Hi, our university team needs a solar-powered planetary rover prototype for desert field trials: drive it by radio, look around with a camera on a mast, and pick up stones with an arm. We build one this year. The students should be driving it this season, so anything they bend out there has to come off with hand tools.

It travels in a van and two people lift it, so keep it within 1.5 m long, 1.1 m wide and 60 kg. The camera should look out from at least 950 mm above the ground, but it has to come down for transport. On the ground I want 0.8 m/s, slopes of 20 degrees, every wheel staying down when one runs over a 30 mm stone, and room to pass over a 150 mm rock. The arm should lift a 0.5 kg stone, about 50 mm across, from the ground 400 mm ahead of the rover, and put itself away on command. Plan on 300 W while driving, for an hour without sun, and at least 100 W from the panel in full sun. Expect 0 to 45 °C, blown dust and the odd shower. People will stand around it, so it needs a stop button, and after that it must stay put, on the slope too.

A small metal workshop makes it. They have no moulds or press tools and won't get any for one machine, and there is one welder. The students do the fitting.

# The design

I start with the weight, because everything on wheels follows from it. My target is 48 kg, but a sum piece by piece comes nearer 55 kg, so I size the running gear at 55 kg. A 20° slope then asks 55 × 9.81 × sin 20° = 185 N, or 23.6 N·m on 256 mm tyres. Sand that resists with a fifth of the weight adds about 13 N·m. Four wheels would need 9.1 N·m each, more than the 7.5 N·m rating of a 90 W planetary gearmotor. Six need 6.1 N·m, so it gets six, with 90 N on each. At 75 rpm they give π × 0.256 × 75 / 60 = 1.0 m/s.

Steering pivots would add four drives. Skid steering has to scrub the four end wheels sideways: 4 × 90 N × 0.8 × 0.385 m = 111 N·m. Against a half track of 0.45 m that is 41 N per wheel, or 5.3 N·m. With the sand's 2.2 N·m that takes all of the motors' 7.5 N·m, so I skid.

**Keeping six wheels down**

Rigid axles would lift neighbouring wheels off on a 30 mm stone. Rockers and bogies would follow the ground, but they need a linkage across the body, where I want the battery and the folded mast. I give each wheel its own swing arm on a fore-and-aft pin, with two damped struts. From +15° to −12° the wheel rises 39 mm and falls 18 mm.

The worst case is full bump, with about 186 N on the wheel and 150 N of scrub outward. The contact then lies 178 mm outside the pin and 262 mm below it, so the struts carry (186 × 178 + 150 × 262) / 117 = 620 N between them. If the 150 N is traction instead, each of the two bushes, 60 mm apart, takes 655 N vertically and 445 N level. With the spring load that is about 850 N on one bush, so I design for 900 N.

The arm is 6061, 75 × 20 mm, and turns on an 8 mm shoulder screw held in a cross tube on each side. Under it an 8 mm angle of 5052 carries the motor. Across its window 43 mm of metal remains: with the forces turned into the plate's frame, 39.5 N·m / (43 × 8² / 6) = 86 MPa, under half of yield.

The wheel must not hang on the gearbox shaft. Its axle runs in two 6902 bearings, 18 mm apart, inside the wheel's dish. The tyre's middle is 1.5 mm beyond the outer bearing's, so upright load goes almost straight into it. Side load is worst at full bump, where the wheel leans 15°: 193 × 126 / 18 = 1.35 kN, or 1.4 kN with the upright load, against a static rating of about 2.2 kN. The same cartridge serves the mast fold, arm base and shoulder.

**A roof of cells with things under it**

In 45 °C air the sun heats cells on wood to about 80 °C, where a 156 mm cell of 5 W still gives 3.9 W. So 100 W takes 26 cells; I fit 30, for 117 W. The arm has to stow under them. A fixed deck of the same size would need a slot at least as long as the 381 mm upper arm, which costs about six cells and leaves 94 W; a longer one would cover the mast or the arm's working room. So the whole deck lifts, on two hinges on the far side.

The deck is 9 mm plywood, pocketed 6 mm deep behind the cells, which takes out about 0.003 m³, or 2 kg. A ladder of 20 mm tube stiffens it. One self-locking actuator lifts it: 5 kg × 9.81 × 364 / 116 = 154 N when shut. Open at 75° its lever is only 58 mm: a 10 m/s wind asks about 380 N. The weight adds 55 N on the level, but with the near side down a 20° slope it acts 184 mm from the hinge and asks 49 × 184 / 58 = 155 N. That makes 535 N, too much for a 400 N actuator, so I take one rated 600 N. It is the same motor with a lower gear, on the same lugs; at 8 mm/s the deck opens in 16 s. In more wind the deck stays shut. Drawn onto its buffers with the full 750 N peak, the front rib would see 750 × 116 × 587 / 703 = 73 N·m, or 114 MPa, too much beside its welds. The controller therefore stops the actuator there at 200 N, or 30 MPa. The deck moves only with the head parked out of its way.

The mast stands 485 mm above its fold axis. Sliding it down would need about that depth in a body 264 mm deep, so it folds forward. Level, mast and head ask about 8 N·m of a worm drive rated 20 N·m. A plunger locks the mast; its slot leaves 0.15 mm each way at 42 mm radius, which is 2 mm at the camera. Small bus servos of 1 N·m turn the head, whose camera needs less than 0.1 N·m.

The arm is 381 + 279 + 178 mm beyond a shoulder 50 mm off the base axis. Straight and level with the stone, the shoulder needs 4.0 N·m for the payload and about 12.7 N·m for the arm, against 20 N·m rated. The elbow needs about 6 of its 8 N·m, and the wrist, with the same drive, less. The base needs about 6 of 20 N·m on the slope. All are worm drives, so the arm stays up without power. The gripper servo's 3.3 N·m, shared by two geared jaws, gives 3.3 / (2 × 0.075) = 22 N. The nose is open between its posts, so the arm can work with the deck shut.

**One machine from tube, sheet and bar**

A folded sheet body could carry the loads, but every pivot and bracket would need its own doubler. For one machine I prefer a welded frame of 6063 tube, sawn to length, under 1 mm 5052 skins that unscrew. Pivot holes are drilled in line after welding, because the heat moves the tubes. Bolts that cross a tube pass crush sleeves, so they clamp without flattening it. Brackets are laser-cut and folded, lugs and arm blocks milled, and hubs, axles and bushes turned. The board covers are sintered from nylon powder, which needs no mould. Motors, struts, wheels, bearings, servos and electrical units are bought.

The battery is 25.6 V × 16 Ah = 410 Wh, low between the middle and rear axles. The stop button drops the drive supply and a separate brake supply. Springs then hold 20 N·m at each wheel, against 3.9 N·m on the slope, and rolling motors cannot feed the brakes open.

Motor leads rise through floor glands 44 mm inboard of the hinge pins, where they move little. The arm's loom coils twice round its base. The head's leads enter through the hollow fold bearing and climb inside the mast, and the deck's leads cross at its hinge axis.

The frame comes first, then the floor, and six wheel modules built aside and pinned in. Mast drive, actuator, trays and battery follow, then walls, struts, wheels, roof, mast, arm and deck. The battery later slides forward and lifts out with the harness in place. The rear hinge pins draw out through holes in the rear wall. Without power, a long key frees the deck from its actuator. Nothing then holds its 5 kg up over the hands beneath, so it has a prop: a forked 8 mm plate, screwed on last outside the near wall. The students take it off first. One holds the deck fully open, and another pins the plate to the deck's lug with the freed screw, its fork astride the far top rail. On a 20° slope it carries 9.0 N·m / 36 mm = 250 N. A 10 m/s wind from the far side adds 380 N × 58 mm = 22 N·m, which makes 31 N·m / 36 mm = 860 N, still little for 8 mm plate. From the near side such a wind can lift the fork, and so can the deck's own weight with the far side down a 20° slope. Nothing locks it down yet: before release it needs longer tines and a pin under the rail, through a new hole in the far wall. Until then the first student keeps hold of the deck.

**Against the brief**

- Size: met at ride height, 1327 mm from deck edge to rear tyre, and 1000 mm wide. With both sides on their bump buffers the tyres spread to about 1.11 m, so in the van it must not be strapped down without blocks under the frame, which are still to be made.
- Mass: about 55 kg estimated against 60, too close to call before it is weighed. The frame also needs handholds for the two who lift it; none are drawn.
- Speed and slope: met on paper, 1.0 m/s and 6.1 of 7.5 N·m. Turning on the slope asks about 11 N·m, which is within the 18 N·m peak but only for a short time, which the motor's maker must name. Climbing in sand also asks a grip of 286 / 507 = 0.56; that is to be tested.
- 30 mm stones: met driving straight, with 39 mm of rise. In a tight turn, 72 N of scrub 301 mm below the pin outweighs the springs and pushes the arms onto their buffers. With no rise left this is missed in tight turns; how badly is to be tested. It stays open until you answer: rockers would cure it at the cost of room for battery and mast, or is it enough if you take stones straight?
- 150 mm rock: met in the middle only. The stone guard is 211 mm up, or 172 mm at full bump, but the clear lane shrinks to about 210 mm between the motor leads. The wheel brackets clear 94 mm; at full bump the inner ends of the motors come down to about 45 mm. Is that lane wide enough for your rocks? If not, the wheel drives must get shorter.
- Camera: met, lens at 1075 mm. It folds for transport, but the lock is worked by hand.
- Arm: met on paper, gripping about 450 mm ahead of the deck edge with the hand pointing down, and opening to about 110 mm at the tips. It stows under power, also in a 10 m/s wind on the slope, where the deck asks 535 of its actuator's 600 N. In more wind it can't stow: does your site allow that?
- Running time: met, 410 / 300 = 1.4 h; the hour leaves 27 % for cold and ageing.
- Solar: met on paper. It is rated 150 W at 25 °C; at 80 °C, with a loss of 0.4 % per degree, 30 × 5 × 0.78 = 117 W remain. Film, leads and dust may take 17 W of that; their share is to be measured. Cells of 3.8 W would give only about 89 W. These bring 10 A, so the junction box is rated 15 A and the charger's input 12 A. The mast can shade cells, so each six have a bypass diode.
- Stop and hold: met on paper, 20 N·m against 3.9 N·m, where the ground grips with tan 20° = 0.36.
- Radio: a 2.4 GHz Wi-Fi bridge with a rod antenna, whose range is to be tested. The controller still needs a stop on lost signal.
- Field repair: met for skins, wheels, struts, modules, mast, arm and the deck as a whole, though the front tray must come out to reach the pins of the far front and far middle modules; missed for the frame, which needs the welder. Bolting it together would cost weight and stiffness: may a bent frame go back to the workshop?
- Heat, dust and showers: to be tested. The open nose lets dust in, so the boards are covered. The wheel motors hang outside, and their order must name a sealing.
- This season: not shown; delivery times of the bought drives and struts must be asked first.

design.py (build123d, millimetres) builds the pieces and their assembly, and ends with product, the parts list, where each made piece names the folder of its shop programs. Its other words: bodies: what moves as one, the first standing still; joins: how the copies of a body hold; joints: a tree, each at 0 in the pose drawn; stops: copies that meet at the end of a range; loops: pins that close a linkage; couples: gears, screws, belts and cables; rolls: how it runs on the floor; cables: drawn only; order: each copy with the way it comes from, and how far; show: about six seconds of the product at work; along: threaded on before the wire is fixed; yearly: how many are made in a year; spec: the ratings, loads, sizes and flows of such a product; drives: what moves each axis; tools: tool points with their payload. Part 1 of 5:

FILE: design.py
"""Copernicus: a six-wheeled, solar-decked Mars rover analogue with a folding periscope mast and a stowed arm."""

import math
from collections import namedtuple

from build123d import *


# ---------------------------------------------------------------- sizes
# The nose points to -x. The near side is -y, the far side +y.

# Body
FRONT, REAR, HALF_WIDTH = -600, 600, 350
FLOOR_Z, ROOF_Z = 286, 550  # upper faces
WALL_T, FLOOR_T, LIP = 1, 1, 10
FRONT_Y = 100  # half the width of the open nose
FOOT_STRIP_H = 19  # the strip that covers the seam between wall and floor
ROOF_FRONT, ROOF_EDGE, ROOF_LIP = 322, 294, 12  # the roof runs on past its frame, under the deck's drip edge, and ends in a lip
ROOF_SLOT, APRON_W, APRON_T, APRON_GAP = 156, 180, 2, 2  # the mast folds through a slot with 25 of finger room, which a rubber apron covers
APRON_RELIEF = (36, 72)  # for the mast's foot
TUBE, TUBE_WALL, CROSS_H, BEAM_H, SILL_T = 20, 1.5, 30, 60, 4  # welded frame
SLEEVE_D, SLEEVE_WALL, SLEEVE_HOLE = 8, 1.2, 8.1  # crush sleeves, where M5 screws pass through a tube
SLEEVE_WASHER = (5.3, 15, 1.2)  # ISO 7093; it spans the sleeve, so that a nut or head clamps the tube
AXLE_PITCH, CROSS_OFFSET = 385, 50  # a cross tube lies on each side of a swing arm
FRAME_Y, FRAME_REAR, FRAME_TOP = HALF_WIDTH - WALL_T, REAR - WALL_T, ROOF_Z - WALL_T
RAIL_Y, RAIL_INSIDE = FRAME_Y - TUBE / 2, FRAME_Y - TUBE
TRAY_Z, CROSS_Z = FLOOR_Z + CROSS_H, FLOOR_Z + CROSS_H / 2
LOWER_Z, UPPER_Z = TRAY_Z + TUBE / 2, FRAME_TOP - TUBE / 2
BELLY_Z = FLOOR_Z - FLOOR_T
TAIL_X = FRAME_REAR - TUBE / 2
AXLES = [TAIL_X - CROSS_OFFSET - k * AXLE_PITCH for k in (2, 1, 0)]
CROSS_X = [x + side * CROSS_OFFSET for x in AXLES for side in (-1, 1)]
NOSE_X, NOSE_RAIL_H = CROSS_X[0] - TUBE / 2, CROSS_H + TUBE
NOSE_RAIL_Z = FLOOR_Z + NOSE_RAIL_H / 2
NOSE_ANGLE = math.degrees(math.atan2(FRAME_Y - FRONT_Y, NOSE_X - FRONT))
NOSE_LENGTH = math.hypot(FRAME_Y - FRONT_Y, NOSE_X - FRONT)
BEAM_Y = FRONT_Y - TUBE / 2  # arm beams, keels and roof beams
ROOF_BAR_X = ROOF_FRONT + TUBE / 2
POST_X = (CROSS_X[0], 20, ROOF_BAR_X, TAIL_X)
BEAM_PORT_X, BEAM_PORT_Z, BEAM_PORT_D = -550, 305, 25
GUARD_X, GUARD_Z, GUARD_W, GUARD_FLANGE, GUARD_LIP = -525, 211, 210, 27, 12
SHEET_T, SHEET_R = 1, 1.5  # trays, straps and guard
PLATE_T, PLATE_R = 5, 8  # brackets of mast and arm
BRACKET_T, BRACKET_R = 8, 12  # wheel brackets

# Sheet metal screws, ST3.5
PILOT, PASS, VENT = 2.7, 4, 3
FLOOR_SCREW_Y, TRAY_SCREW_Y = (-270, -90, 90, 270), (-300, -140, 0, 140, 300)
WALL_SCREW_X, REAR_SCREW_Y = (-110, 50, 240, 420), (-300, 0, 300)
NOSE_LOWER_SCREWS, NOSE_UPPER_SCREWS, NOSE_FLOOR_SCREWS = (120, 320), (22, 200, 360), (80, 230)
NOSE_SCREW_ROWS, POST_SCREW_Z = (-15, 15), (70, 205)  # from the lower nose rail's middle, and up the front post
GUARD_SCREW_X, BEAM_SCREW_X = GUARD_X - 16, -370
ROOF_SCREW_X = (ROOF_BAR_X, 480, TAIL_X)
ROOF_SCREWS = [(x, side * RAIL_Y) for x in ROOF_SCREW_X for side in (-1, 1)] + [(x, side * BEAM_Y) for x in (ROOF_BAR_X, TAIL_X) for side in (-1, 1)]
SADDLE, SADDLE_PITCH, TIE_SLOT = (24, 8, 10), 14, (5, 2)  # cable saddles inside the near wall and the mast
WALL_SADDLE_AT = (489, 434)

# Metric screws: tap drill, pitch and clearance hole
TAP_DRILL, PITCH, CLEAR = {3: 2.5, 4: 3.3, 5: 4.2, 6: 5}, {3: 0.5, 4: 0.7, 5: 0.8, 6: 1}, {3: 3.4, 4: 4.5, 5: 5.5, 6: 6.6}
CLINCH_HOLE, STANDOFF_HOLE, STANDOFF_H = 5.4, 4.2, 8
SHOULDER_THREAD = {6: (5, 9.5), 8: (6, 11)}  # ISO 7379: size and length of the thread on each shoulder
BUSHING_HOLE, BUSHING_BORE, FINE_PITCH = 14, 11, 1.5
GLANDS = {12: (15, 16.8, 22, 6.5), 16: (19, 21.3, 25, 10)}  # thread: flats, cap, height, bore
EDGE, TIGHT = 0.5, 0.02  # lead-in on turned edges; a bearing seat N7 lies so much under its ring

# Bearing cartridge of the wheels, mast fold, arm base and shoulder; z runs out from the plate that carries it
MOTOR_PILOT, MOTOR_PILOT_H, MOTOR_PCD, MOTOR_SHAFT, MOTOR_SHAFT_L, MOTOR_KEY = 28, 2, 38, 12, 19, 4  # pilot and shaft stand so far through the plate
BIG_BEARING, PAN_BEARING = (15, 19.2, 28, 7), (25, 32, 47, 12)  # 6902, 6005: bore, inner ring, outside, width
HOUSING_SQUARE, HOUSING_D, HOUSING_L, HOUSING_LAND = 35, 46, 53, 25  # square bar with turned corners
BEARING_Z = (22, 40)
SEAL_D, SEAL_W, SEAL_Z = 22, 4, 48.5
AXLE_D, AXLE_SLIP, AXLE_COLLAR, AXLE_START, AXLE_END, AXLE_SOCKET, AXLE_SLOT = 15, 14.96, 19, 3, 71.5, 18, 14.5
KEY_W, KEY_L, KEY_Z, KEY_SEAT, KEYWAY = 5, 16, 62, 3, 9.8  # DIN 6885 A 5 x 5 x 16
AXLE_WASHER = (6.6, 22, 2)  # ISO 7094; it shuts the keyway, which runs under the seal
HUB_START = BEARING_Z[1] + BIG_BEARING[3]
HUB_D, HUB_FLANGE, HUB_FACE, HUB_PILOT, HUB_PILOT_H, HUB_PCD, HUB_ACCESS = 58, 9, 69, 24, 3, 46, 8

# Suspension; y runs outward from the hinge pin
PIVOT_Y, PIN_D, PIN_L, PIN_HOLE = 334, 8, 100, 8.1  # the pin is a shoulder screw to ISO 7379
PIVOT_SLEEVE, PIVOT_FLANGE, PIVOT_FLANGE_T, PIN_SEAT, PIN_WELL, PIN_WELL_Z, PIN_PORT = 18, 22, 0.8, 7, 14, 12, 16  # its sleeves in the cross tubes
PIVOT_HALF, SHIM = CROSS_OFFSET - TUBE / 2, (PIN_D + 0.1, 14, 0.5)  # shims of 0 to 1 are picked to the welded gap, for 0.4 of end play
BUSH_D, BUSH_L, BUSH_FLANGE, BUSH_FLANGE_T = 12, 15, 18, 1
SWING_W, SWING_T, SWING_TAIL, SWING_L = 75, 20, 12, 144
SWING_POCKETS, SWING_POCKET_R, SWING_POCKET_DEPTH = [(48, 63, 74), (107, 26, 36)], 8, 17  # y, width, length
SWING_BOLTS = [(x, y) for x in (-21, 21) for y in (94, 128)]
TOW_HOLE_X, SWING_SLOT_W = 10, 79
BUMP, DROOP = 15, 12  # a wheel rises 39 and falls 18 from ride height
LEG_Y, BRACKET_TIP, LEG_BELOW = 63, 149, 34
LEG_WINDOW = ((70, 16), (122, 32))  # its two ends: depth under the pin, and width
FLANGE_WINDOW = (120, 22, 40)  # y, width, length; it drains the swing arm's outer pocket
STRUT_FOOT_Y, LUG_REACH, LUG_W, LUG_WEB = 118, 22, 16, 5
EYE_D, EYE_W, EYE_PIN, SHOULDER_L = 15, 15.7, 8, 16
STRUT_D, STRUT_BORE, STRUT_ROD, STRUT_MOUTH, STRUT_GUIDE, STRUT_PISTON = 15, 12.5, 6, 115, 12, 8
STRUT_HEAD = (HALF_WIDTH + LUG_REACH - PIVOT_Y, UPPER_Z - CROSS_Z)
STRUT_X, LUG_X = (SWING_W + SHOULDER_L) / 2, (SWING_W - LUG_W) / 2
GLAND_Y, ENCODER_GLAND_X = 290, 26

# Wheels; z as in the cartridge
TYRE_D, TYRE_W, TYRE_Z, CROWN_R, TREAD_HALF, TYRE_WALL = 256, 78, 45, 45, 27, 6
GROOVES, GROOVE_W, GROOVE_DEPTH = 36, 3, 2.5
RIM_D, RIM_HALF, RIM_SEAT, RIM_WALL = 150, 36, 60, 3
VALVE_D, VALVE_R, VALVE_REACH = 7, 45, 28
WHEEL_DROP = CROSS_Z - TYRE_D / 2
GEARBOX_D, GEARBOX_L, MOTOR_D, MOTOR_L, ENCODER_D, ENCODER_L = 45, 65, 40, 95, 36, 30
DRIVE_L = GEARBOX_L + MOTOR_L + ENCODER_L
SOCKET_D, SOCKET_L, SOCKET_OFFSET = 16, 14, 9  # the plug on the encoder cap
BAG_ROWS = ((6, 30, 40, 85), (45, 28, 44, 92), (90, 14, 44, 84), (135, 16, 42, 62), (185, 18, 40, 54), (222, 18, 28, 38))  # behind the leg, above the axle, half width, half height
BAG_T, CORD_D = 1, 2

# Solar deck
DECK_Z, DECK_T, DECK_HALF, DECK_REAR, DECK_CORNER, DECK_FRONT, TAB_Y = 608, 9, 500, 316, -332, -660, 250
NOTCH_X, NOTCH_Y, DECK_R = -484, 92, 6
CELL, CELL_DIAGONAL, CELL_T, CELL_PITCH = 156, 200, 0.5, 158
RIBBON_W, RIBBON_T, RIBBON_PITCH, LAP_Y, LAP_W = 2, 0.2, 52, 84, 6
ROW_X = [234 - k * CELL_PITCH for k in range(4)] + [-401]
TAB_CELL_X, TAB_CELL_Y = -566, 184
STRINGS = [(x, 0, count, way) for x, count, way in zip(ROW_X, (6, 6, 6, 6, 4), (1, -1, 1, -1, 1))] + [(TAB_CELL_X, side * TAB_CELL_Y, 1, -1) for side in (1, -1)]  # x, middle, cells, way along y
WIRE_HOLE, BACK_CONTACT = 4, 60
DECK_POCKET, DECK_POCKET_DEPTH, DECK_POCKET_R = (122, 146), 6, 12
DECK_POCKETS = [(x, (k - 2.5) * CELL_PITCH) for x in (190, 58, -74, -240) for k in range(6)] + [(-385, (k - 1.5) * CELL_PITCH) for k in range(4)]
CELL_PLACES = [[Location((x, middle + way * (k - (count - 1) / 2) * CELL_PITCH, 0), (0, 0, 90 - way * 90)) for k in range(count)] for x, middle, count, way in STRINGS]
FILM_T, FILM_RIM, FILM_END = 1, 5, 11  # the clear front film, and how far it reaches past the cells
RIB_X, RIB_Y, NOSE_RIB_FRONT = (-150, 270), CELL_PITCH, -620
RIB_Z = DECK_Z - DECK_T - TUBE / 2
HINGE_Y, HINGE_RISE, HINGE_LEAF, HINGE_W, HINGE_BOLT_X, HINGE_SCREW_Y, DECK_OPENS = 364, 9, 5, 44, 12, (312, 338), 75
HINGE_PIN, KNUCKLE_R, KNUCKLE_W, INSERT, INSERT_L = 10, 8.5, 20, 16, 48
HINGE_Z = RIB_Z - TUBE / 2 - HINGE_RISE
ACTUATOR_FOOT_Y, ACTUATOR_HEAD_Y = 265, 248  # the deck's actuator stands between the second cross tube and the front rib
ACTUATOR_LUG_T, ACTUATOR_LUG_R, ACTUATOR_LUG_REACH, ACTUATOR_BOLT_Y, ACTUATOR_SEAT = 15, 10, 30, 14, 4
ACTUATOR_FOOT, ACTUATOR_HEAD = (ACTUATOR_FOOT_Y, CROSS_Z + ACTUATOR_LUG_REACH), (ACTUATOR_HEAD_Y, RIB_Z - ACTUATOR_LUG_REACH)
ACTUATOR_X = CROSS_X[1] - TUBE / 2 + SHOULDER_L / 2
ACTUATOR_TUBE, ACTUATOR_BORE, ACTUATOR_ROD, ACTUATOR_EYE, ACTUATOR_GUIDE, ACTUATOR_NUT = 24, 21, 14, 18, 14, 24
ACTUATOR_CASE, ACTUATOR_CASE_Z, ACTUATOR_MOTOR, ACTUATOR_LEAD = (32, 66), (14, 42), 28, (0, -34, 110)
ACTUATOR_TRAVEL = 130  # more than the deck uses, so that the deck meets its buffers before the rod is fully in
PROP_X, PROP_SCREW_X, PROP_HOOK, PROP_SEAT = 270, (300, 380), 18, 2  # the open deck's prop is kept outside the near wall
JUNCTION_AT, JUNCTION_SIZE = DECK_POCKETS[10], (60, 40, 18)
DECK_SWITCH_AT, DECK_SWITCH = DECK_POCKETS[4], (30, 20, 18)

# Mast; heights from its fold axis
MAST_X, FOLD_Z = 380, 500
MAST_D, MAST_WALL, MAST_TOP = 106, 1.5, 485
MAST_PLATE_W, MAST_BOLT_X = 70, 23
FOOT_TOP, FOOT_W, FOOT_FAR, FOOT_BELOW, FOOT_PORT, DRIVER_HOLE = 45, 76, 68, 54, 16, 11
FOOT_SCREWS = [(x, y) for x in (-26, 26) for y in (-4, 30)]
HANGER_T, HANGER_TIP, TRUNNION_SEAT, TRUNNION_D, TRUNNION_FLANGE, TRUNNION_L = 10, 15, 20, 18, 2, 18  # the fold axis' second bearing
LOCK_R, LOCK_THREAD, LOCK_PIN, LOCK_STROKE, LOCK_SLOT = 42, 12, 6, 6, (7.5, 6.3)  # an index plunger locks the mast upright and folded
PLUG_FLANGE, PLUG_H, PLUG_FLOOR, PLUG_RECESS, PLUG_SCREW_Z = 3, 18, 10, 86, 12
COLLAR_D, COLLAR_H, COLLAR_ROOF, COLLAR_ROUND, COLLAR_SCREW_Z, COLLAR_PORT_Z = 111, 49, 6, 3, 18, 35
MAST_SCREW_ANGLES = (0, 90, 180, 270)
COLLAR_BLEND, MAST_SADDLE_Z = (1.5, 6), 142  # the collar runs out toward the tube
PAN_LIP, PAN_LIP_D, PAN_BOSS_D, PAN_BOSS_H, PAN_PCD, PAN_PLATE_D, PAN_PLATE_T = 3, 43, 62, 22, 55, 82, 3
PAN_SCREWS = [(PAN_PCD / 2, 0), (0, PAN_PCD / 2), (0, -PAN_PCD / 2)]
HEAD_GAP, PAN_PILOT, FELT = 2.5, 8, (50, 66, 3)

# Head; heights from the underside of its base
HEAD_W, HEAD_R, HEAD_BASE_T, CHEEK_T, TILT_Z = 76, 34, 4, 6, 73
COVER_T, COVER_SCREW_Z, COVER_PORT_Z, BASE_SCREW_X = 1, (16, 55), 40, 20
CHEEK_Y = (HEAD_W - CHEEK_T) / 2
PAN_RANGE, HEAD_PARK = 210, -30  # at this pan the camera stands behind the plane that the deck sweeps, at any tilt
HOOD_T, HOOD_R, HOOD_Y, HOOD_TOP, HOOD_BELOW, HOOD_X = 2, 2, 39, 40, 14, (-18, 28)
HOOD_STUDS, TILT_BUSH_D, TILT_PIN, TILT_SHOULDER = [(-8, 22), (18, 22)], 9, 6, 4
CAMERA_W, CAMERA_X, CAMERA_Y, CAMERA_LEG, LENS_D, LENS_L = 47, (-50, 28), 48.5, 28, 41, 10
CAMERA_SCREWS = [(x, CAMERA_Y + CAMERA_W / 2) for x in (-8, 18)]
Servo = namedtuple("Servo", "back front width depth horn_d horn_h pcd screws pilot", defaults=(0,))  # z = 0 is the face, the body lies toward -x
HEAD_SERVO = Servo(39, 13, 35.5, 35.5, 22, 7, 16, [(x, y) for x in (-9, -33) for y in (-14.5, 14.5)], pilot=25)
GRIP_SERVO = Servo(51, 14, 40, 46, 28, 5.3, 22, [(x, y) for x in (-12, -42) for y in (-16.5, 16.5)])

# Roof fittings
ANTENNA_AT, ANTENNA_HOLE, ANTENNA_H, ROD_D, BASE_D, BASE_H, BASE_RING, GASKET_D = (455, -300), 16, 800, 21, 30, 112, 40, 52
PUCK_AT, PUCK_D, PUCK_H, PUCK_HOLE = (452, -247), 50, 13, 12
DOUBLER, DOUBLER_AT = (90, 104, 3), (455, -275)  # under the roof

# Arm, stowed beside the mast's bed
ARM_X, ARM_HEADING, ARM_PLATE_L, ARM_BOLT_X = -470, -30, 90, 32
ARM_Z = FLOOR_Z + BEAM_H + PLATE_T
STOP_R, STOP_D, STOP_H = 50, 20, HUB_FACE - 1  # a screw's head under the turret meets a post on the plate, beyond either end of its range
SHOULDER_X, SHOULDER_Z, TURRET_Y, TURRET_MARGIN = 50, 62, 45, 32
UPPER_ARM, FOREARM, HAND = 381, 279, 178
ELBOW_FOLD, WRIST_FOLD = 160, 100
LINK_H, LINK_W, BLOCK_H, BLOCK_T = 40, 25, 36.6, 21.6
TANG, TANG_SCREWS, TANG_WINDOW = 40, (10, 30), (26, 14)  # the tang's length in the tube, and its screws from the tube's end
SHOULDER_R, SHOULDER_NECK, ROOT_NECK, JOINT_NECK, JOINT_NOSE = 31, 42, 24, 30, 24
SMALL_SCREWS = [(x, y) for x in (-18, 18) for y in (-14, 14)]
SMALL_SHAFT, SMALL_SHAFT_L, SMALL_KEY, SMALL_KEYWAY, SMALL_PILOT_H = 8, 15, 3, 5.4, 2.8
JOINT_BEARING_Z = (3, BLOCK_T - BIG_BEARING[3])
CLIP_GROOVE, CLIP_GROOVE_W, CLIP_T, CLIP_EDGE = 14.3, 1.1, 1, 1.5  # DIN 471 15
LINK_HUB_D, LINK_HUB_NECK, LINK_HUB_FLANGE, LINK_HUB_PILOT, LINK_HUB_PCD, LINK_HUB_WELL = 36, 3, 8, 18, 28, 13
LINK_HUB_FACE = BLOCK_T + LINK_HUB_NECK + LINK_HUB_FLANGE
MODULE, TEETH, GEAR_T, GEAR_BORE, BACKLASH = 1.5, 26, 6, 10, 0.15
JAW_X, JAW_Y = 85, MODULE * TEETH / 2
JAW_L, JAW_T, JAW_ROOT, JAW_FINGER, JAW_OPENS = HAND - JAW_X, 10, 17, 8, 35
JAW_TIP, JAW_FLANK, JAW_HOOK, JAW_CUP = 9, 32, 38, 15  # a flat tip, and behind it a vee whose outer flank hooks further than the jaw opens
JAW_PAD_L, TIP_PAD_L, JAW_PAD_T, JAW_GAP, GRIP_AT = 28, 8, 2, 0.4, 75
PALM_ROOT, PALM_HALF, IDLER_FLANGE = 20, 42, 3
HAND_CAMERA_X = 45
SMALL_CAMERA, SMALL_CAMERA_SCREWS = 26, [(0, -8), (0, 8)]
BELLY_CAMERAS = ((-568, 0), (555, 180))  # x, and the way it is turned
CAMERA_PORT_Y = 50
LOOM_D, LOOM_R, LOOM_TURNS, LOOM_CLIP, LOOM_TAB = 13, 68, 2, 15, (8, 20)  # the loom coils under the turret; a clip's eye from its screw; y and width of the turret's tab
LOOM_START, LOOM_END = 90, -12  # where its sleeve begins behind the base, and ends on the turret
WRIST_ARCH = 72  # the leads of the hand arch so far over the hub, and come down its axis

# Electrics
BATTERY, BATTERY_X, STRAP_X, STRAP_W, CRADLE_RIM, FOAM_T, FOAM_SEATED = (220, 156, 95), 346, (280, 440), 25, 20, 10, 7
CRADLE_SCREW_X = BATTERY_X - 10
TRAY_TOP, TRAY_RIM = TRAY_Z + SHEET_T, 12
SIDE_TRAY_Y, FRONT_TRAY_Y = (120, 320), (-20, 320)
PCB_T, BOARD, BOARD_INSET = 1.6, (100, 140), 5
Case = namedtuple("Case", "x y length boards")  # a cover over boards; their x from its middle
NEAR_CASE, FAR_CASE = (Case(316, side * 220, 228, (-52, 52)) for side in (-1, 1))
CONTROL_CASE = Case(0, FAR_CASE.y, 124, (0,))
CASE_W, CASE_H, CASE_WALL, CASE_R, CASE_EAR_X, CASE_EAR = 148, 66, 1.6, 4, -40, 16
CABLE_SEAL, CABLE_SLIT, CABLE_Z = (132, 62, 10), (127, 0.15), 370  # the foam in each end of a cover, and the slit from its edge along the row of cable holes
MOTOR_PLUGS, POWER_PLUG, BUS_PLUGS = [(39, y) for y in (-42, 0, 42)], (8, 62.5), [(-26, 62), (-26, -62)]
XT60_PITCH, XT60_HOLE = 7.2, 4.5  # the drive supply plug's pins
CONTROL_SOCKETS = {**{name: (-41, 48 - 18 * k) for k, name in enumerate(("supply", "battery", "computer", "gripper", "nose camera", "hand camera"))},
                   **{name: (41 - 14 * (k % 2), 9 * k - 50) for k, name in enumerate(("transmitter", "tail camera", "main camera", "head", "lock", "deck", "reset", "coil",
                                                                                      "stop", "near fan", "far fan", "drives"))}}
Unit = namedtuple("Unit", "at size terminals")  # a cased unit with a foot at each end along y, and a row of terminals on top
CHARGER, CONVERTER, COMPUTER = Unit((-128, 240), (70, 110, 40), 2), Unit((0, 60), (74, 74, 32), 4), Unit((-120, 70), (100, 115, 35), 4)
FUSE_BLOCK, CONTACTOR, MAIN_FUSE = Unit((472, 220), (55, 120, 35), 11), Unit((527, 185), (42, 66, 55), 4), Unit((568, 215), (26, 70, 25), 2)
WIFI, TRANSMITTER = Unit((475, -215), (70, 110, 28), 3), Unit((555, -200), (50, 80, 22), 2)
CHOPPER = Unit((-40, 376), (60, 120, 25), 1)  # inside the rear wall, which cools it: y and z
FOOT_L, FOOT_T, TERMINAL_D, TERMINAL_H = 14, 3, 8, 6
STOP_AT, RESET_AT, ISOLATOR_AT, CHARGE_AT, WHIP_AT = (0, 508), (-52, 508), (130, 450), (60, 450), (-130, 400)  # y, z on the rear wall
PANEL_HOLE, WHIP_HOLE = 22.5, 10
STOP_BLOCK, ISOLATOR_BLOCK, BARREL_THREAD, BARREL_L = (40, 30, 44), (48, 48, 66), 14, 22  # width, height, depth behind the wall
FANS, FAN, FAN_T, FAN_HOLES = [(-240, 460), (240, 460)], 60, 25, 50

X, Y, Z = Vector(1, 0, 0), Vector(0, 1, 0), Vector(0, 0, 1)
ON_FLOOR = (Align.CENTER, Align.CENTER, Align.MIN)
HANGING = (Align.CENTER, Align.CENTER, Align.MAX)


# ---------------------------------------------------------------- features that many pieces share
Drilled = namedtuple("Drilled", "at along d depth tap tap_depth ream sink", defaults=(0, 0, 0, 0))
Tube = namedtuple("Tube", "axis w h start end holes mitres wall", defaults=((0, 0), TUBE_WALL))


def circle_of(pcd, count=4, first=45):
    """Places on a bolt circle."""
    return [(pcd / 2 * math.cos(a), pcd / 2 * math.sin(a)) for a in (math.radians(first + 360 * k / count) for k in range(count))]


def radial(angle):
    return Vector(math.cos(math.radians(angle)), math.sin(math.radians(angle)), 0)


def tapped(at, along, size, length):
    """A tapped hole, drilled three pitches deeper than its thread."""
    return Drilled(at, along, TAP_DRILL[size], length + 3 * PITCH[size], size, length)


def tapped_through(at, along, size, thickness):
    return tapped(at, along, size, thickness + 2 * PITCH[size])


def through(at, along, d, thickness, sink=0):
    return Drilled(at, along, d, thickness + 1, sink=sink)


def pilot(at, along):
    """The pilot hole of a sheet metal screw in one wall of a tube."""
    return through(at, along, PILOT, TUBE_WALL + 1)


def drill(holes):
    """Takes the holes out of the part that is being built."""
    cutters = []
    for hole in holes:
        r, mouth = (hole.ream or hole.d) / 2, (hole.tap or hole.ream or hole.d) / 2
        side = [(hole.sink / 2, 0), (mouth, hole.sink / 2 - mouth)] if hole.sink else [(mouth, 0)]
        side += [(mouth, hole.tap_depth), (r, hole.tap_depth)] if hole.tap else []
        side += [(r, hole.depth), (0, hole.depth + r * math.tan(math.radians(31))), (0, 0)]
        section = Face(Wire.make_polygon([(u, 0, v) for u, v in side]))
        cutters.append(Plane(hole.at, z_dir=hole.along) * Solid.revolve(section, 360, Axis.Z))
    add(cutters, mode=Mode.SUBTRACT)


def broken(outline, size=EDGE):
    """An anticlockwise (radius, z) outline with a chamfer on each square outside corner."""
    points = []
    for before, corner, after in zip(outline[-1:] + outline[:-1], outline, outline[1:] + outline[:1]):
        a, b = Vector(corner) - Vector(before), Vector(after) - Vector(corner)
        if corner[0] > 0 and a.normalized().cross(b.normalized()).Z > 0.99 and min(a.length, b.length) > 2.5 * size:
            points += [tuple(Vector(corner) + step)[:2] for step in (-a.normalized() * size, b.normalized() * size)]
        else:
            points.append(corner)
    return points


def half_section(outline):
    with BuildSketch(Plane.XZ) as section:
        Polygon(*outline, align=None)
    return section.sketch


def ring(bore, outside, start, end):
    return [(bore / 2, start), (outside / 2, start), (outside / 2, end), (bore / 2, end)]


def folded(path, thickness, radius, plane):
    """The section of a sheet with square bends: path is one face, and the metal lies to its left."""
    points = [Vector(p) for p in path]
    ways = [(b - a).normalized() for a, b in zip(points, points[1:])]
    left = [Vector(-w.Y, w.X) * thickness for w in ways]
    other = [p + shift for p, shift in zip(points, [left[0], *(a + b for a, b in zip(left, left[1:])), left[-1]])]
    with BuildSketch(plane) as section:
        Polygon(*points, *other[::-1], align=None)
        for k, (a, b) in enumerate(zip(ways, ways[1:]), 1):
            inner, outer = (other[k], points[k]) if a.cross(b).Z > 0 else (points[k], other[k])
            fillet(section.vertices().sort_by_distance(inner)[0], radius)
            fillet(section.vertices().sort_by_distance(outer)[0], radius + thickness)
    return section.sketch


def sawn(tube):
    """A length of rectangular tube with its mitres and holes."""
    plane = {"X": Plane.YZ, "Y": Plane.ZX, "Z": Plane.XY}[tube.axis]
    with BuildPart() as length:
        with BuildSketch(plane.offset(tube.start - tube.w)):
            Rectangle(tube.w, tube.h)
            Rectangle(tube.w - 2 * tube.wall, tube.h - 2 * tube.wall, mode=Mode.SUBTRACT)
        extrude(amount=tube.end - tube.start + 2 * tube.w)
        for at, mitre, keep in zip((tube.start, tube.end), tube.mitres, (Keep.TOP, Keep.BOTTOM)):
            split(bisect_by=Plane(plane.z_dir * at, z_dir=plane.z_dir - plane.x_dir * math.tan(math.radians(mitre))), keep=keep)
        drill(tube.holes)
    return length.part


def both_sides(half):
    """An outline that is symmetric about the centre line, from its near half."""
    return half + [(x, -y) for x, y in half[::-1]]


def cut_circles(places, d):
    with Locations(*places):
        Circle(d / 2, mode=Mode.SUBTRACT)


def motor_bolts(plane, thickness=PLATE_T):
    """The bolt circle of a gearmotor in a plate that lies behind this plane."""
    return [through(plane.from_local_coords(at), -plane.z_dir, CLEAR[4], thickness) for at in circle_of(MOTOR_PCD)]


def motor_pilot(plane):
    with BuildSketch(plane) as hole:
        Circle(MOTOR_PILOT / 2 + 0.1)
    return hole.sketch


def hub_holes(plane):
    """The pilot hole and bolt circle of a hub, as a sketch."""
    with BuildSketch(plane) as holes:
        Circle(HUB_PILOT / 2 + 0.1)
        with Locations(*circle_of(HUB_PCD)):
            Circle(CLEAR[5] / 2)
    return holes.sketch


# ---------------------------------------------------------------- frame: 6063 tube, TIG welded
def lug_bolts(y):
    """The two sleeves behind a lug of the deck's actuator."""
    return [through((TUBE / 2, y + way * ACTUATOR_BOLT_Y, 0), -X, SLEEVE_HOLE, TUBE) for way in (-1, 1)]


def cross_tube(rear=False, lug=False):
    holes = [through((TUBE / 2, side * PIVOT_Y, 0), -X, PIVOT_SLEEVE + 0.1, TUBE) for side in (-1, 1)]
    holes += [pilot((0, y, -CROSS_H / 2), Z) for y in FLOOR_SCREW_Y] + [pilot((0, y, CROSS_H / 2), -Z) for y in TRAY_SCREW_Y]
    holes += [pilot((TUBE / 2, y, 0), -X) for y in REAR_SCREW_Y if rear]
    return Tube("Y", CROSS_H, TUBE, -FRAME_Y, FRAME_Y, holes + lug_bolts(ACTUATOR_FOOT_Y) * lug)


def side_rail(side):
    return Tube("X", TUBE, TUBE, NOSE_X, FRAME_REAR, [pilot((x, side * TUBE / 2, 0), -side * Y) for x in WALL_SCREW_X])


def wall_bolts(side):
    """Where M5 screws pass through a top rail and its wall: the strut lugs, and on the far side the deck's hinges."""
    return [x + way * LUG_X for x in AXLES for way in (-1, 1)] + [x + way * HINGE_BOLT_X for x in RIB_X for way in (-1, 1) if side > 0]


def top_rail(side):
    holes = side_rail(side).holes + [pilot((x, 0, TUBE / 2), -Z) for x in ROOF_SCREW_X]
    holes += [through((x, TUBE / 2, 0), -Y, SLEEVE_HOLE, TUBE) for x in wall_bolts(side)]
    holes += [through((x, 0, TUBE / 2), -Z, SLEEVE_HOLE, TUBE) for x in RIB_X if side < 0]
    holes += [pilot((x, -TUBE / 2, 0), Y) for x in PROP_SCREW_X if side < 0]
    return Tube("X", TUBE, TUBE, NOSE_X, FRAME_REAR, holes)


def nose_rail(height, screws, rows, upright):
    """Runs from the front post to the corner; turned over, it serves the other side."""
    slope = math.tan(math.radians(NOSE_ANGLE))
    holes = [pilot((x, TUBE / 2, z), -Y) for x in screws for z in rows] + upright
    return Tube("X", TUBE, height, TUBE / 2 / slope, NOSE_LENGTH - TUBE / 2 * slope, holes, (NOSE_ANGLE - 90, NOSE_ANGLE))


MAST_BOLTS = [through((MAST_X + way * MAST_BOLT_X, TUBE / 2, 0), -Y, SLEEVE_HOLE, TUBE) for way in (-1, 1)]
NOSE_REST = (RIB_Y - FRONT_Y + TUBE / 2 * radial(NOSE_ANGLE).X) / radial(NOSE_ANGLE).Y  # along the rail, where a deck rib crosses it
LOWER_NOSE_RAIL = nose_rail(NOSE_RAIL_H, NOSE_LOWER_SCREWS, NOSE_SCREW_ROWS, [pilot((x, 0, side * NOSE_RAIL_H / 2), -side * Z) for x in NOSE_FLOOR_SCREWS for side in (-1, 1)])
UPPER_NOSE_RAIL = nose_rail(TUBE, NOSE_UPPER_SCREWS, [0], [through((NOSE_REST, 0, TUBE / 2), -Z, SLEEVE_HOLE, TUBE)])
POST = Tube("Z", TUBE, TUBE, 0, FRAME_TOP - TRAY_Z - 2 * TUBE, [through((0, -TUBE / 2, TUBE), Y, VENT, TUBE_WALL + 1)])
FRONT_POST = Tube("Z", CROSS_H, TUBE, 0, FRAME_TOP - FLOOR_Z, [through((CROSS_H / 2, 0, BEAM_H / 2), -X, VENT, TUBE_WALL + 1)] + [pilot((-CROSS_H / 2, 0, z), X) for z in POST_SCREW_Z])
ARM_BEAM = Tube("X", TUBE, BEAM_H, FRONT + CROSS_H, NOSE_X,
                [through((BEAM_PORT_X, TUBE / 2, BEAM_PORT_Z - FLOOR_Z - BEAM_H / 2), -Y, BEAM_PORT_D, TUBE)]
                + [through((ARM_X + way * ARM_BOLT_X, 0, BEAM_H / 2), -Z, SLEEVE_HOLE, BEAM_H) for way in (-1, 1)]
                + [pilot((x, 0, -BEAM_H / 2), Z) for x in (GUARD_SCREW_X, BEAM_SCREW_X)])
KEEL = Tube("X", TUBE, CROSS_H, CROSS_X[3] + TUBE / 2, CROSS_X[4] - TUBE / 2, MAST_BOLTS + [pilot((x, 0, CROSS_H / 2), -Z) for x in (*STRAP_X, CRADLE_SCREW_X)])
TAIL_RAIL = Tube("Y", TUBE, TUBE, -RAIL_INSIDE, RAIL_INSIDE, [pilot((TUBE / 2, y, 0), -X) for y in REAR_SCREW_Y] + [pilot((0, side * BEAM_Y, TUBE / 2), -Z) for side in (-1, 1)])
ROOF_BEAM = Tube("X", TUBE, TUBE, ROOF_FRONT, FRAME_REAR - TUBE, MAST_BOLTS + [pilot((ROOF_BAR_X, 0, TUBE / 2), -Z)])
ROOF_BAR = Tube("Y", TUBE, TUBE, FRONT_Y, RAIL_INSIDE, [through((0, (FRONT_Y + RAIL_INSIDE) / 2, -TUBE / 2), Z, VENT, TUBE_WALL + 1)])
DECK_RIB = Tube("Y", TUBE, TUBE, -FRAME_Y, FRAME_Y, [through((0, y, -TUBE / 2), Z, CLEAR[5], TUBE_WALL + 1) for y in HINGE_SCREW_Y])
FRONT_RIB = DECK_RIB._replace(holes=DECK_RIB.holes + lug_bolts(ACTUATOR_HEAD_Y))
NOSE_RIB = Tube("X", TUBE, TUBE, NOSE_RIB_FRONT, RIB_X[0] - TUBE / 2, [])
MIDDLE_RIB = Tube("X", TUBE, TUBE, RIB_X[0] + TUBE / 2, RIB_X[1] - TUBE / 2, [through((0, 0, -TUBE / 2), Z, VENT, TUBE_WALL + 1)])


def make_cross_tube():
    return sawn(cross_tube())


def make_second_cross_tube():
    return sawn(cross_tube(lug=True))


def make_rear_cross_tube():
    return sawn(cross_tube(rear=True))


def make_near_side_rail():
    return sawn(side_rail(-1))


def make_far_side_rail():
    return sawn(side_rail(1))


def make_near_top_rail():
    return sawn(top_rail(-1))


def make_far_top_rail():
    return sawn(top_rail(1))


def make_lower_nose_rail():
    return sawn(LOWER_NOSE_RAIL)


def make_upper_nose_rail():
    return sawn(UPPER_NOSE_RAIL)


def make_post():
    return sawn(POST)


def make_front_post():
    return sawn(FRONT_POST)


def make_arm_beam():
    return sawn(ARM_BEAM)


def make_keel():
    return sawn(KEEL)


def make_tail_rail():
    return sawn(TAIL_RAIL)


def make_roof_beam():
    return sawn(ROOF_BEAM)


def make_roof_bar():
    return sawn(ROOF_BAR)


def sleeve(length):
    with BuildPart() as tube:
        with BuildSketch():
            Circle(SLEEVE_D / 2)
            Circle(SLEEVE_D / 2 - SLEEVE_WALL, mode=Mode.SUBTRACT)
        extrude(amount=length)
    return tube.part


def make_short_sleeve():
    return sleeve(TUBE)


def make_long_sleeve():
    return sleeve(BEAM_H)


def make_sill():
    with BuildPart() as sill:
        with BuildSketch(Plane.ZX):
            Rectangle(SILL_T, TUBE)
        extrude(amount=FRONT_Y - TUBE, both=True)
    return sill.part


# ---------------------------------------------------------------- skins
def nose_place(side):
    """On the outer face of the nose rails: x runs back from the front post, y points out."""
    return Plane((FRONT, side * FRONT_Y, 0), x_dir=radial(side * NOSE_ANGLE), z_dir=side * Z).location


FLOOR_SCREWS = ([(x, y) for x in CROSS_X for y in FLOOR_SCREW_Y] + [(BEAM_SCREW_X, side * BEAM_Y) for side in (-1, 1)]
                + [tuple((nose_place(side) * Pos(x, -TUBE / 2)).position)[:2] for side in (-1, 1) for x in NOSE_FLOOR_SCREWS])
GUARD_SCREWS = [(GUARD_SCREW_X, side * BEAM_Y) for side in (-1, 1)]
ARM_BOLTS = [(way * ARM_BOLT_X, side * BEAM_Y) for way in (-1, 1) for side in (-1, 1)]
FLOOR_GLANDS = {16: [(x, side * GLAND_Y) for x in AXLES for side in (-1, 1)], 12: [(AXLES[1] - ENCODER_GLAND_X, -GLAND_Y)]}
SADDLE_SCREWS = [(way * SADDLE_PITCH / 2, 0) for way in (-1, 1)]
FLOOR_PORTS = [(x, math.cos(math.radians(turn)) * CAMERA_PORT_Y) for x, turn in BELLY_CAMERAS]


def make_floor():
    """One sheet that stands out under the walls as a lip."""
    with BuildPart() as floor:
        with BuildSketch() as blank:
            Polygon(*both_sides([(FRONT, -FRONT_Y - WALL_T), (NOSE_X, -HALF_WIDTH), (REAR, -HALF_WIDTH)]), align=None)
            offset(amount=LIP, kind=Kind.INTERSECTION)
            fillet(blank.vertices(), LIP / 2)
            with Locations(*[(x, side * (HALF_WIDTH + LIP)) for x in AXLES for side in (-1, 1)]):
                RectangleRounded(SWING_SLOT_W, 2 * LIP, 2, mode=Mode.SUBTRACT)
            cut_circles(FLOOR_SCREWS + GUARD_SCREWS, PASS)
            cut_circles([(ARM_X + x, y) for x, y in ARM_BOLTS], CLEAR[5])
            cut_circles(FLOOR_PORTS, BUSHING_HOLE)
            for size, spots in FLOOR_GLANDS.items():
                cut_circles(spots, size + 0.3)
            cut_circles([(x, y) for x, _ in BELLY_CAMERAS for _, y in SMALL_CAMERA_SCREWS], CLEAR[3])
        extrude(amount=FLOOR_T)
    return floor.part


def side_wall(side):
    """In the flat: x as on the rover, y the height."""
    with BuildPart() as wall:
        with BuildSketch():
            with Locations((NOSE_X, FLOOR_Z)):
                Rectangle(REAR - NOSE_X, FRAME_TOP - FLOOR_Z, align=Align.MIN)
            with Locations(*[(x, FLOOR_Z) for x in AXLES]):
                RectangleRounded(SWING_SLOT_W, 2 * CROSS_H, 2, mode=Mode.SUBTRACT)
            cut_circles([(x, z) for x in WALL_SCREW_X for z in (LOWER_Z, UPPER_Z)], PASS)
            cut_circles([(x, UPPER_Z) for x in wall_bolts(side)], CLEAR[5])
            if side < 0:
                cut_circles([(WALL_SADDLE_AT[0] + x, WALL_SADDLE_AT[1]) for x, _ in SADDLE_SCREWS], PASS)
                cut_circles([(x, UPPER_Z) for x in PROP_SCREW_X], PASS)
        extrude(amount=WALL_T)
    return wall.part


def make_near_wall():
    return side_wall(-1)


def make_far_wall():
    return side_wall(1)


STRIP_SCREWS, NOSE_SCREWS = ([(x, NOSE_RAIL_Z + z) for x in NOSE_LOWER_SCREWS] for z in NOSE_SCREW_ROWS)
NOSE_SCREWS += [(x, UPPER_Z) for x in NOSE_UPPER_SCREWS]
REAR_SCREWS = [(y, z) for y in REAR_SCREW_Y for z in (CROSS_Z, UPPER_Z)]
FAN_SCREWS = circle_of(FAN_HOLES * math.sqrt(2))
CHOPPER_SCREWS = [(CHOPPER.at[0] + side * (CHOPPER.size[1] + FOOT_L) / 2, CHOPPER.at[1]) for side in (-1, 1)]


def make_nose_wall():
    with BuildPart() as wall:
        with BuildSketch():
            with Locations((0, FLOOR_Z)):
                Rectangle(NOSE_LENGTH, FRAME_TOP - FLOOR_Z, align=Align.MIN)
            cut_circles(NOSE_SCREWS + STRIP_SCREWS, PASS)
        extrude(amount=WALL_T)
    return wall.part


def trim(corner, size, screws=()):
    """A flat strip that covers a seam."""
    with BuildPart() as strip:
        with BuildSketch():
            with Locations(corner):
                Rectangle(*size, align=Align.MIN)
            if screws:
                cut_circles(screws, PASS)
        extrude(amount=WALL_T)
    return strip.part


def make_nose_strip():
    return trim((0, FLOOR_Z), (NOSE_LENGTH, FOOT_STRIP_H), STRIP_SCREWS)


def make_side_strip():
    return trim((SWING_SLOT_W / 2, FLOOR_Z), (AXLE_PITCH - SWING_SLOT_W, FOOT_STRIP_H))


def make_post_cover():
    return trim((-TUBE / 2, 0), (TUBE, FRONT_POST.end), [(0, z) for z in POST_SCREW_Z])


def make_rear_wall():
    with BuildPart() as wall:
        with BuildSketch():
            with Locations((-FRAME_Y, FLOOR_Z)):
                Rectangle(2 * FRAME_Y, FRAME_TOP - FLOOR_Z, align=Align.MIN)
            cut_circles(REAR_SCREWS, PASS)
            cut_circles([STOP_AT, RESET_AT, ISOLATOR_AT, CHARGE_AT], PANEL_HOLE)
            cut_circles([(side * PIVOT_Y, CROSS_Z) for side in (-1, 1)], PIN_PORT)
            cut_circles([WHIP_AT], WHIP_HOLE)
            cut_circles(CHOPPER_SCREWS, CLEAR[4])
            with Locations(*FANS):
                cut_circles(FAN_SCREWS, CLEAR[4])
                for k in range(-3, 4):  # finger guard
                    with Locations((0, 7.5 * k)):
                        SlotOverall(2 * math.sqrt((FAN / 2 - 2) ** 2 - (7.5 * k) ** 2), 5, mode=Mode.SUBTRACT)
        extrude(amount=WALL_T)
    return wall.part


def mast_slot(width):
    """Round behind the mast, and open toward the nose."""
    with BuildSketch() as slot:
        with Locations((ROOF_EDGE, 0)):
            SlotCenterToCenter(2 * (MAST_X - ROOF_EDGE), width)
    return slot.sketch


def make_roof():
    """Takes the water that runs off the deck; the lip keeps it out of the body."""
    with BuildPart() as roof:
        extrude(folded([(ROOF_EDGE, ROOF_LIP), (ROOF_EDGE, 0), (REAR, 0)], WALL_T, SHEET_R, Plane.XZ), HALF_WIDTH, both=True)
        with BuildSketch():
            add(mast_slot(ROOF_SLOT))
            for places, d in ((ROOF_SCREWS, PASS), ([ANTENNA_AT], ANTENNA_HOLE + 0.2), ([PUCK_AT], PUCK_HOLE + 0.2)):
                with Locations(*places):
                    Circle(d / 2)
        extrude(amount=ROOF_LIP, mode=Mode.SUBTRACT)
    return roof.part


def make_mast_apron():
    """Covers the room between mast and roof, and yields to a finger."""
    with BuildPart() as apron:
        with BuildSketch():
            add(mast_slot(APRON_W))
            split(bisect_by=Plane.YZ.offset(ROOF_EDGE + 4))
            add(mast_slot(MAST_D + 2 * APRON_GAP), mode=Mode.SUBTRACT)
            with Locations((MAST_X + APRON_RELIEF[0], 0)):
                RectangleRounded(ROOF_SLOT, APRON_RELIEF[1], 4, align=(Align.MAX, Align.MIN), mode=Mode.SUBTRACT)
            cut_circles([(ROOF_BAR_X, side * BEAM_Y) for side in (-1, 1)], 9)
        extrude(amount=APRON_T)
    return apron.part


def make_antenna_doubler():
    """Spreads the rod's moment into the thin roof; the nuts of both antennas clamp it."""
    with BuildPart() as doubler:
        with BuildSketch():
            with Locations(DOUBLER_AT):
                RectangleRounded(*DOUBLER[:2], 12)
            cut_circles([ANTENNA_AT], ANTENNA_HOLE + 0.5)
            cut_circles([PUCK_AT], PUCK_HOLE + 0.5)
        extrude(amount=DOUBLER[2])
    return doubler.part


def make_stone_guard():
    """Hangs under the nose, ahead of the front motors; against a rock it bends, and spares the frame."""
    drop = GUARD_Z - BELLY_Z
    with BuildPart() as guard:
        extrude(folded([(-GUARD_LIP - SHEET_T, drop), (0, drop), (0, 0), (-GUARD_FLANGE, 0)], SHEET_T, SHEET_R, Plane.XZ), GUARD_W / 2, both=True)
        with BuildSketch():
            with Locations(*[(x - GUARD_X, y) for x, y in GUARD_SCREWS]):
                Circle(PASS / 2)
        extrude(amount=-SHEET_T, mode=Mode.SUBTRACT)
    return guard.part


# ---------------------------------------------------------------- suspension
SWING_PIVOT = Drilled((SWING_W / 2, 0, 0), -X, BUSH_D - 0.2, SWING_W + 3, ream=BUSH_D)
SWING_HOLES = ([through((x, y, -SWING_T / 2), Z, CLEAR[5], SWING_T) for x, y in SWING_BOLTS] + [SWING_PIVOT]
               + [tapped((way * SWING_W / 2, STRUT_FOOT_Y, 0), -way * X, 6, 13) for way in (-1, 1)]
               + [tapped((way * TOW_HOLE_X, SWING_L, 0), -Y, 6, 12) for way in (-1, 1)])
LUG_HOLES = [hole for way in (-1, 1) for hole in (tapped_through((way * SWING_W / 2, LUG_REACH, 0), -way * X, 6, LUG_W), tapped((way * LUG_X, 0, 0), Y, 5, 11))]
BUSH = broken([(PIN_HOLE / 2, -BUSH_L), (BUSH_D / 2 + 0.03, -BUSH_L), (BUSH_D / 2 + 0.03, 0), (BUSH_FLANGE / 2, 0), (BUSH_FLANGE / 2, BUSH_FLANGE_T), (PIN_HOLE / 2, BUSH_FLANGE_T)], 0.3)
WHEEL_PLANE = Plane((0, LEG_Y + BRACKET_T, -WHEEL_DROP), x_dir=X, z_dir=Y)
BRACKET_HOLES = motor_bolts(WHEEL_PLANE, BRACKET_T) + [through((x, y, -SWING_T / 2), -Z, CLEAR[5], BRACKET_T) for x, y in SWING_BOLTS]
PIVOT_SKIN = [(PIN_D / 2, -PIVOT_FLANGE_T), (PIVOT_FLANGE / 2, -PIVOT_FLANGE_T), (PIVOT_FLANGE / 2, 0), (PIVOT_SLEEVE / 2, 0), (PIVOT_SLEEVE / 2, TUBE)]
HEAD_SLEEVE = broken(PIVOT_SKIN + [(PIN_WELL / 2, TUBE), (PIN_WELL / 2, PIN_WELL_Z), (PIN_D / 2, PIN_WELL_Z)], 0.3)
TIP_SLEEVE = broken(PIVOT_SKIN + [(PIN_D / 2, TUBE)], 0.3)[:-2] + [(3, TUBE), (3, PIN_SEAT), (PIN_D / 2, PIN_SEAT)]


def make_swing_arm():
    with BuildPart() as arm:
        with BuildSketch() as plan:
            with Locations((-SWING_W / 2, -SWING_TAIL)):
                Rectangle(SWING_W, SWING_TAIL + SWING_L, align=Align.MIN)
            fillet(plan.vertices(), 2)
        extrude(amount=SWING_T / 2, both=True)
        with BuildSketch(Plane.XY.offset(-SWING_T / 2)):
            for y, width, length in SWING_POCKETS:
                with Locations((0, y)):
                    RectangleRounded(width, length, SWING_POCKET_R)
        extrude(amount=SWING_POCKET_DEPTH, mode=Mode.SUBTRACT)
        drill(SWING_HOLES)
    return arm.part


def make_swing_bush():
    with BuildPart() as bush:
        revolve(half_section(BUSH), Axis.Z)
    return bush.part


def make_head_sleeve():
    """Bonded through a cross tube; the hinge pin's head lies sunk in it."""
    with BuildPart() as sleeve:
        revolve(half_section(HEAD_SLEEVE), Axis.Z)
    return sleeve.part


def make_tip_sleeve():
    """Bonded through the other cross tube; the pin's shoulder enters it, and is screwed tight in its M6."""
    with BuildPart() as sleeve:
        revolve(half_section(TIP_SLEEVE), Axis.Z)
    return sleeve.part


def make_wheel_bracket():
    """An angle under the swing arm, whose leg carries the gearmotor and the bearing housing."""
    top = -SWING_T / 2
    (upper, narrow), (lower, wide) = LEG_WINDOW
    lean = radial(math.degrees(math.asin((wide - narrow) / 2 / (lower - upper))))
    with BuildPart() as bracket:
        extrude(folded([(BRACKET_TIP, top), (LEG_Y, top), (LEG_Y, -WHEEL_DROP - LEG_BELOW)], BRACKET_T, BRACKET_R, Plane.YZ), SWING_W / 2, both=True)
        fillet(bracket.edges().filter_by(Axis.Y).group_by(Axis.Z)[0], LEG_BELOW - 4)
        extrude(motor_pilot(WHEEL_PLANE), -BRACKET_T, mode=Mode.SUBTRACT)
        with BuildSketch(Plane.XZ.offset(-LEG_Y)):
            flank = [(d / 2 * lean.X, d / 2 * lean.Y - depth) for depth, d in LEG_WINDOW]
            Polygon(*flank[::-1], *[(-x, z) for x, z in flank], align=None)
            for depth, d in LEG_WINDOW:
                with Locations((0, -depth)):
                    Circle(d / 2)
        extrude(amount=-BRACKET_T, mode=Mode.SUBTRACT)
        with BuildSketch(Plane.XY.offset(top)):
            with Locations((0, FLANGE_WINDOW[0])):
                SlotOverall(FLANGE_WINDOW[2], FLANGE_WINDOW[1], rotation=90)
        extrude(amount=-BRACKET_T, mode=Mode.SUBTRACT)
        drill(BRACKET_HOLES)
    return bracket.part


def make_strut_lug():
    """Two ears on a web, for both struts of a wheel, so that two screws hold it against turning."""
    with BuildPart() as lug:
        with BuildSketch() as plan:
            Rectangle(SWING_W, LUG_REACH + LUG_W / 2, align=(Align.CENTER, Align.MIN))
            with Locations((0, LUG_WEB)):
                RectangleRounded(SWING_W - 2 * LUG_W, 2 * LUG_REACH, 6, align=(Align.CENTER, Align.MIN), mode=Mode.SUBTRACT)
            fillet(plan.vertices().group_by(Axis.Y)[-1], 2)
        extrude(amount=LUG_W / 2, both=True)
        drill(LUG_HOLES)
    return lug.part

# ---------------------------------------------------------------- bearing cartridge
SEAT_R, LAND = (BIG_BEARING[2] - TIGHT) / 2, (BEARING_Z[0] + BIG_BEARING[3], BEARING_Z[1])
HOUSING = broken([(SEAT_R, 0), (HOUSING_D / 2, 0), (HOUSING_D / 2, HOUSING_L), (SEAT_R, HOUSING_L), (SEAT_R, LAND[1]), (HOUSING_LAND / 2, LAND[1]), (HOUSING_LAND / 2, LAND[0]), (SEAT_R, LAND[0])])
HOUSING_HOLES = [through((x, y, HOUSING_L), -Z, CLEAR[4], HOUSING_L) for x, y in circle_of(MOTOR_PCD)]
AXLE = broken([(0, AXLE_START), (AXLE_COLLAR / 2, AXLE_START), (AXLE_COLLAR / 2, BEARING_Z[0]), (AXLE_D / 2, BEARING_Z[0]), (AXLE_D / 2, HUB_START), (AXLE_SLIP / 2, HUB_START + 1), (AXLE_SLIP / 2, AXLE_END), (0, AXLE_END)])
AXLE_HOLES = [Drilled((0, 0, AXLE_START), Z, MOTOR_SHAFT - 0.15, AXLE_SOCKET, ream=MOTOR_SHAFT, sink=MOTOR_SHAFT + 1), tapped((0, 0, AXLE_END), -Z, 6, 13)]
HUB = broken([(AXLE_D / 2, HUB_START), (AXLE_COLLAR / 2, HUB_START), (SEAL_D / 2, HUB_START + 1.5), (SEAL_D / 2, HUB_FACE - HUB_FLANGE), (HUB_D / 2, HUB_FACE - HUB_FLANGE), (HUB_D / 2, HUB_FACE),
              (HUB_PILOT / 2 - 0.02, HUB_FACE), (HUB_PILOT / 2 - 0.02, HUB_FACE + HUB_PILOT_H), (AXLE_D / 2, HUB_FACE + HUB_PILOT_H)])
HUB_HOLES = ([tapped_through((x, y, HUB_FACE), -Z, 5, HUB_FLANGE) for x, y in circle_of(HUB_PCD)]
             + [through((x, y, HUB_FACE), -Z, HUB_ACCESS, HUB_FLANGE) for x, y in circle_of(MOTOR_PCD, first=0)])  # the gearmotor's screws come out through these


def spacer_outline(start, end):
    """Between two inner rings; its collar keeps it in the middle of the land until the shaft is in."""
    bore, neck, collar = AXLE_D / 2 + 0.1, AXLE_COLLAR / 2, HOUSING_LAND / 2 - 0.3
    return broken([(bore, start), (neck, start), (neck, start + 1), (collar, start + 1), (collar, end - 1), (neck, end - 1), (neck, end), (bore, end)], 0.3)


SPACER = spacer_outline(*LAND)


def make_bearing_housing():
    """Two 6902 against a land, and the lip seal; the gearmotor's pilot centres it."""
    with BuildPart() as housing:
        revolve(half_section(HOUSING), Axis.Z)
        Box(HOUSING_SQUARE, HOUSING_SQUARE, HOUSING_L, align=ON_FLOOR, mode=Mode.INTERSECT)
        drill(HOUSING_HOLES)
    return housing.part


def make_axle():
    """Its collar takes the gearmotor's shaft and key; the bearings' journal is 15 k5."""
    with BuildPart() as axle:
        revolve(half_section(AXLE), Axis.Z)
        drill(AXLE_HOLES)
        with BuildSketch(Plane.YZ.offset(AXLE_D / 2 - KEY_SEAT)):
            with Locations((0, KEY_Z)):
                SlotOverall(KEY_L, KEY_W, rotation=90)
        extrude(amount=KEY_W, mode=Mode.SUBTRACT)
        with BuildSketch(Plane.YZ.offset(MOTOR_KEY)):
            with Locations((0, AXLE_START)):
                SlotCenterToCenter(2 * AXLE_SLOT, MOTOR_KEY, rotation=90)
        extrude(amount=AXLE_COLLAR / 2, mode=Mode.SUBTRACT)
    return axle.part


def make_bearing_spacer():
    with BuildPart() as spacer:
        revolve(half_section(SPACER), Axis.Z)
    return spacer.part


def make_hub():
    with BuildPart() as hub:
        revolve(half_section(HUB), Axis.Z)
        with BuildSketch():
            Rectangle(KEYWAY, KEY_W, align=(Align.MIN, Align.CENTER))
        extrude(amount=HUB_FACE + HUB_PILOT_H, mode=Mode.SUBTRACT)
        drill(HUB_HOLES)
    return hub.part


# ---------------------------------------------------------------- solar deck
def string_ends(string):
    """Where a string's leads pass the deck: under its first cell's back, and under its last tabbing."""
    x, middle, count, way = string
    reach = (count - 1) * CELL_PITCH / 2
    return (x, middle - way * (reach + BACK_CONTACT)), (x, middle + way * (reach + LAP_Y))


DECK_HOLES = [through((x, y, -DECK_T), Z, WIRE_HOLE, DECK_T) for string in STRINGS for x, y in string_ends(string)]
ACTUATOR_BOLTS = [(way * ACTUATOR_BOLT_Y, -ACTUATOR_LUG_REACH) for way in (-1, 1)]
ACTUATOR_LUG_HOLES = [tapped_through((x, y, 0), -Z, 5, ACTUATOR_LUG_T) for x, y in ACTUATOR_BOLTS] + [tapped_through((0, 0, 0), -Z, 6, ACTUATOR_LUG_T)]


def deck_outline():
    with BuildSketch() as plan:
        Polygon(*both_sides([(NOTCH_X, -NOTCH_Y), (DECK_FRONT, -NOTCH_Y), (DECK_FRONT, -TAB_Y), (DECK_CORNER, -DECK_HALF), (DECK_REAR, -DECK_HALF)]), align=None)
        fillet(plan.vertices(), DECK_R)
    return plan.sketch


def make_deck():
    """Painted plywood, pocketed from below; z = 0 is its top."""
    with BuildPart() as deck:
        with BuildSketch():
            add(deck_outline())
        extrude(amount=-DECK_T)
        with BuildSketch(Plane.XY.offset(-DECK_T)):
            with Locations(*DECK_POCKETS):
                RectangleRounded(*DECK_POCKET, DECK_POCKET_R)
        extrude(amount=DECK_POCKET_DEPTH, mode=Mode.SUBTRACT)
        drill(DECK_HOLES)
    return deck.part


def make_deck_rib():
    return sawn(DECK_RIB)


def make_front_rib():
    return sawn(FRONT_RIB)


def make_middle_rib():
    return sawn(MIDDLE_RIB)


def make_nose_rib():
    with BuildPart() as rib:
        with BuildSketch(Plane.YZ.offset(NOSE_RIB.start)):
            Rectangle(TUBE, TUBE)
            Rectangle(TUBE - 2 * TUBE_WALL, TUBE - 2 * TUBE_WALL, mode=Mode.SUBTRACT)
        extrude(amount=NOSE_RIB.end - NOSE_RIB.start)
    return rib.part


INSERT_HOLES = [tapped((0, y, 0), Z, 5, 9) for y in HINGE_SCREW_Y]


def make_rib_insert():
    """Bonded into the rib's end, for the screws of the hinge."""
    with BuildPart() as insert:
        with BuildSketch(Plane.ZX.offset(FRAME_Y - INSERT_L)):
            Rectangle(INSERT, INSERT, align=(Align.MIN, Align.CENTER))
        extrude(amount=INSERT_L)
        drill(INSERT_HOLES)
    return insert.part


def make_actuator_lug():
    """One at each end of the deck's actuator; the pin's shoulder stands in a seat, which takes its shear."""
    half, edge = ACTUATOR_BOLT_Y + 8, ACTUATOR_LUG_REACH + 8
    flank = [(half, -edge), (half, 8 - ACTUATOR_LUG_REACH), (ACTUATOR_LUG_R - 2, ACTUATOR_LUG_R)]
    with BuildPart() as lug:
        with BuildSketch() as plan:
            Polygon(*flank, *[(-x, y) for x, y in flank[::-1]], align=None)
            fillet(plan.vertices(), 6)
        extrude(amount=-ACTUATOR_LUG_T)
        drill(ACTUATOR_LUG_HOLES)
        Cylinder(EYE_PIN / 2, ACTUATOR_SEAT, align=HANGING, mode=Mode.SUBTRACT)
    return lug.part


DECK_HINGE = Vector(HINGE_Y, HINGE_Z)
PROP_PIN = DECK_HINGE + (Vector(ACTUATOR_HEAD) - DECK_HINGE).rotate(Axis.Z, -DECK_OPENS) - Vector(RAIL_Y + WALL_T / 2, FRAME_TOP)  # from the far top rail to the open deck's lug
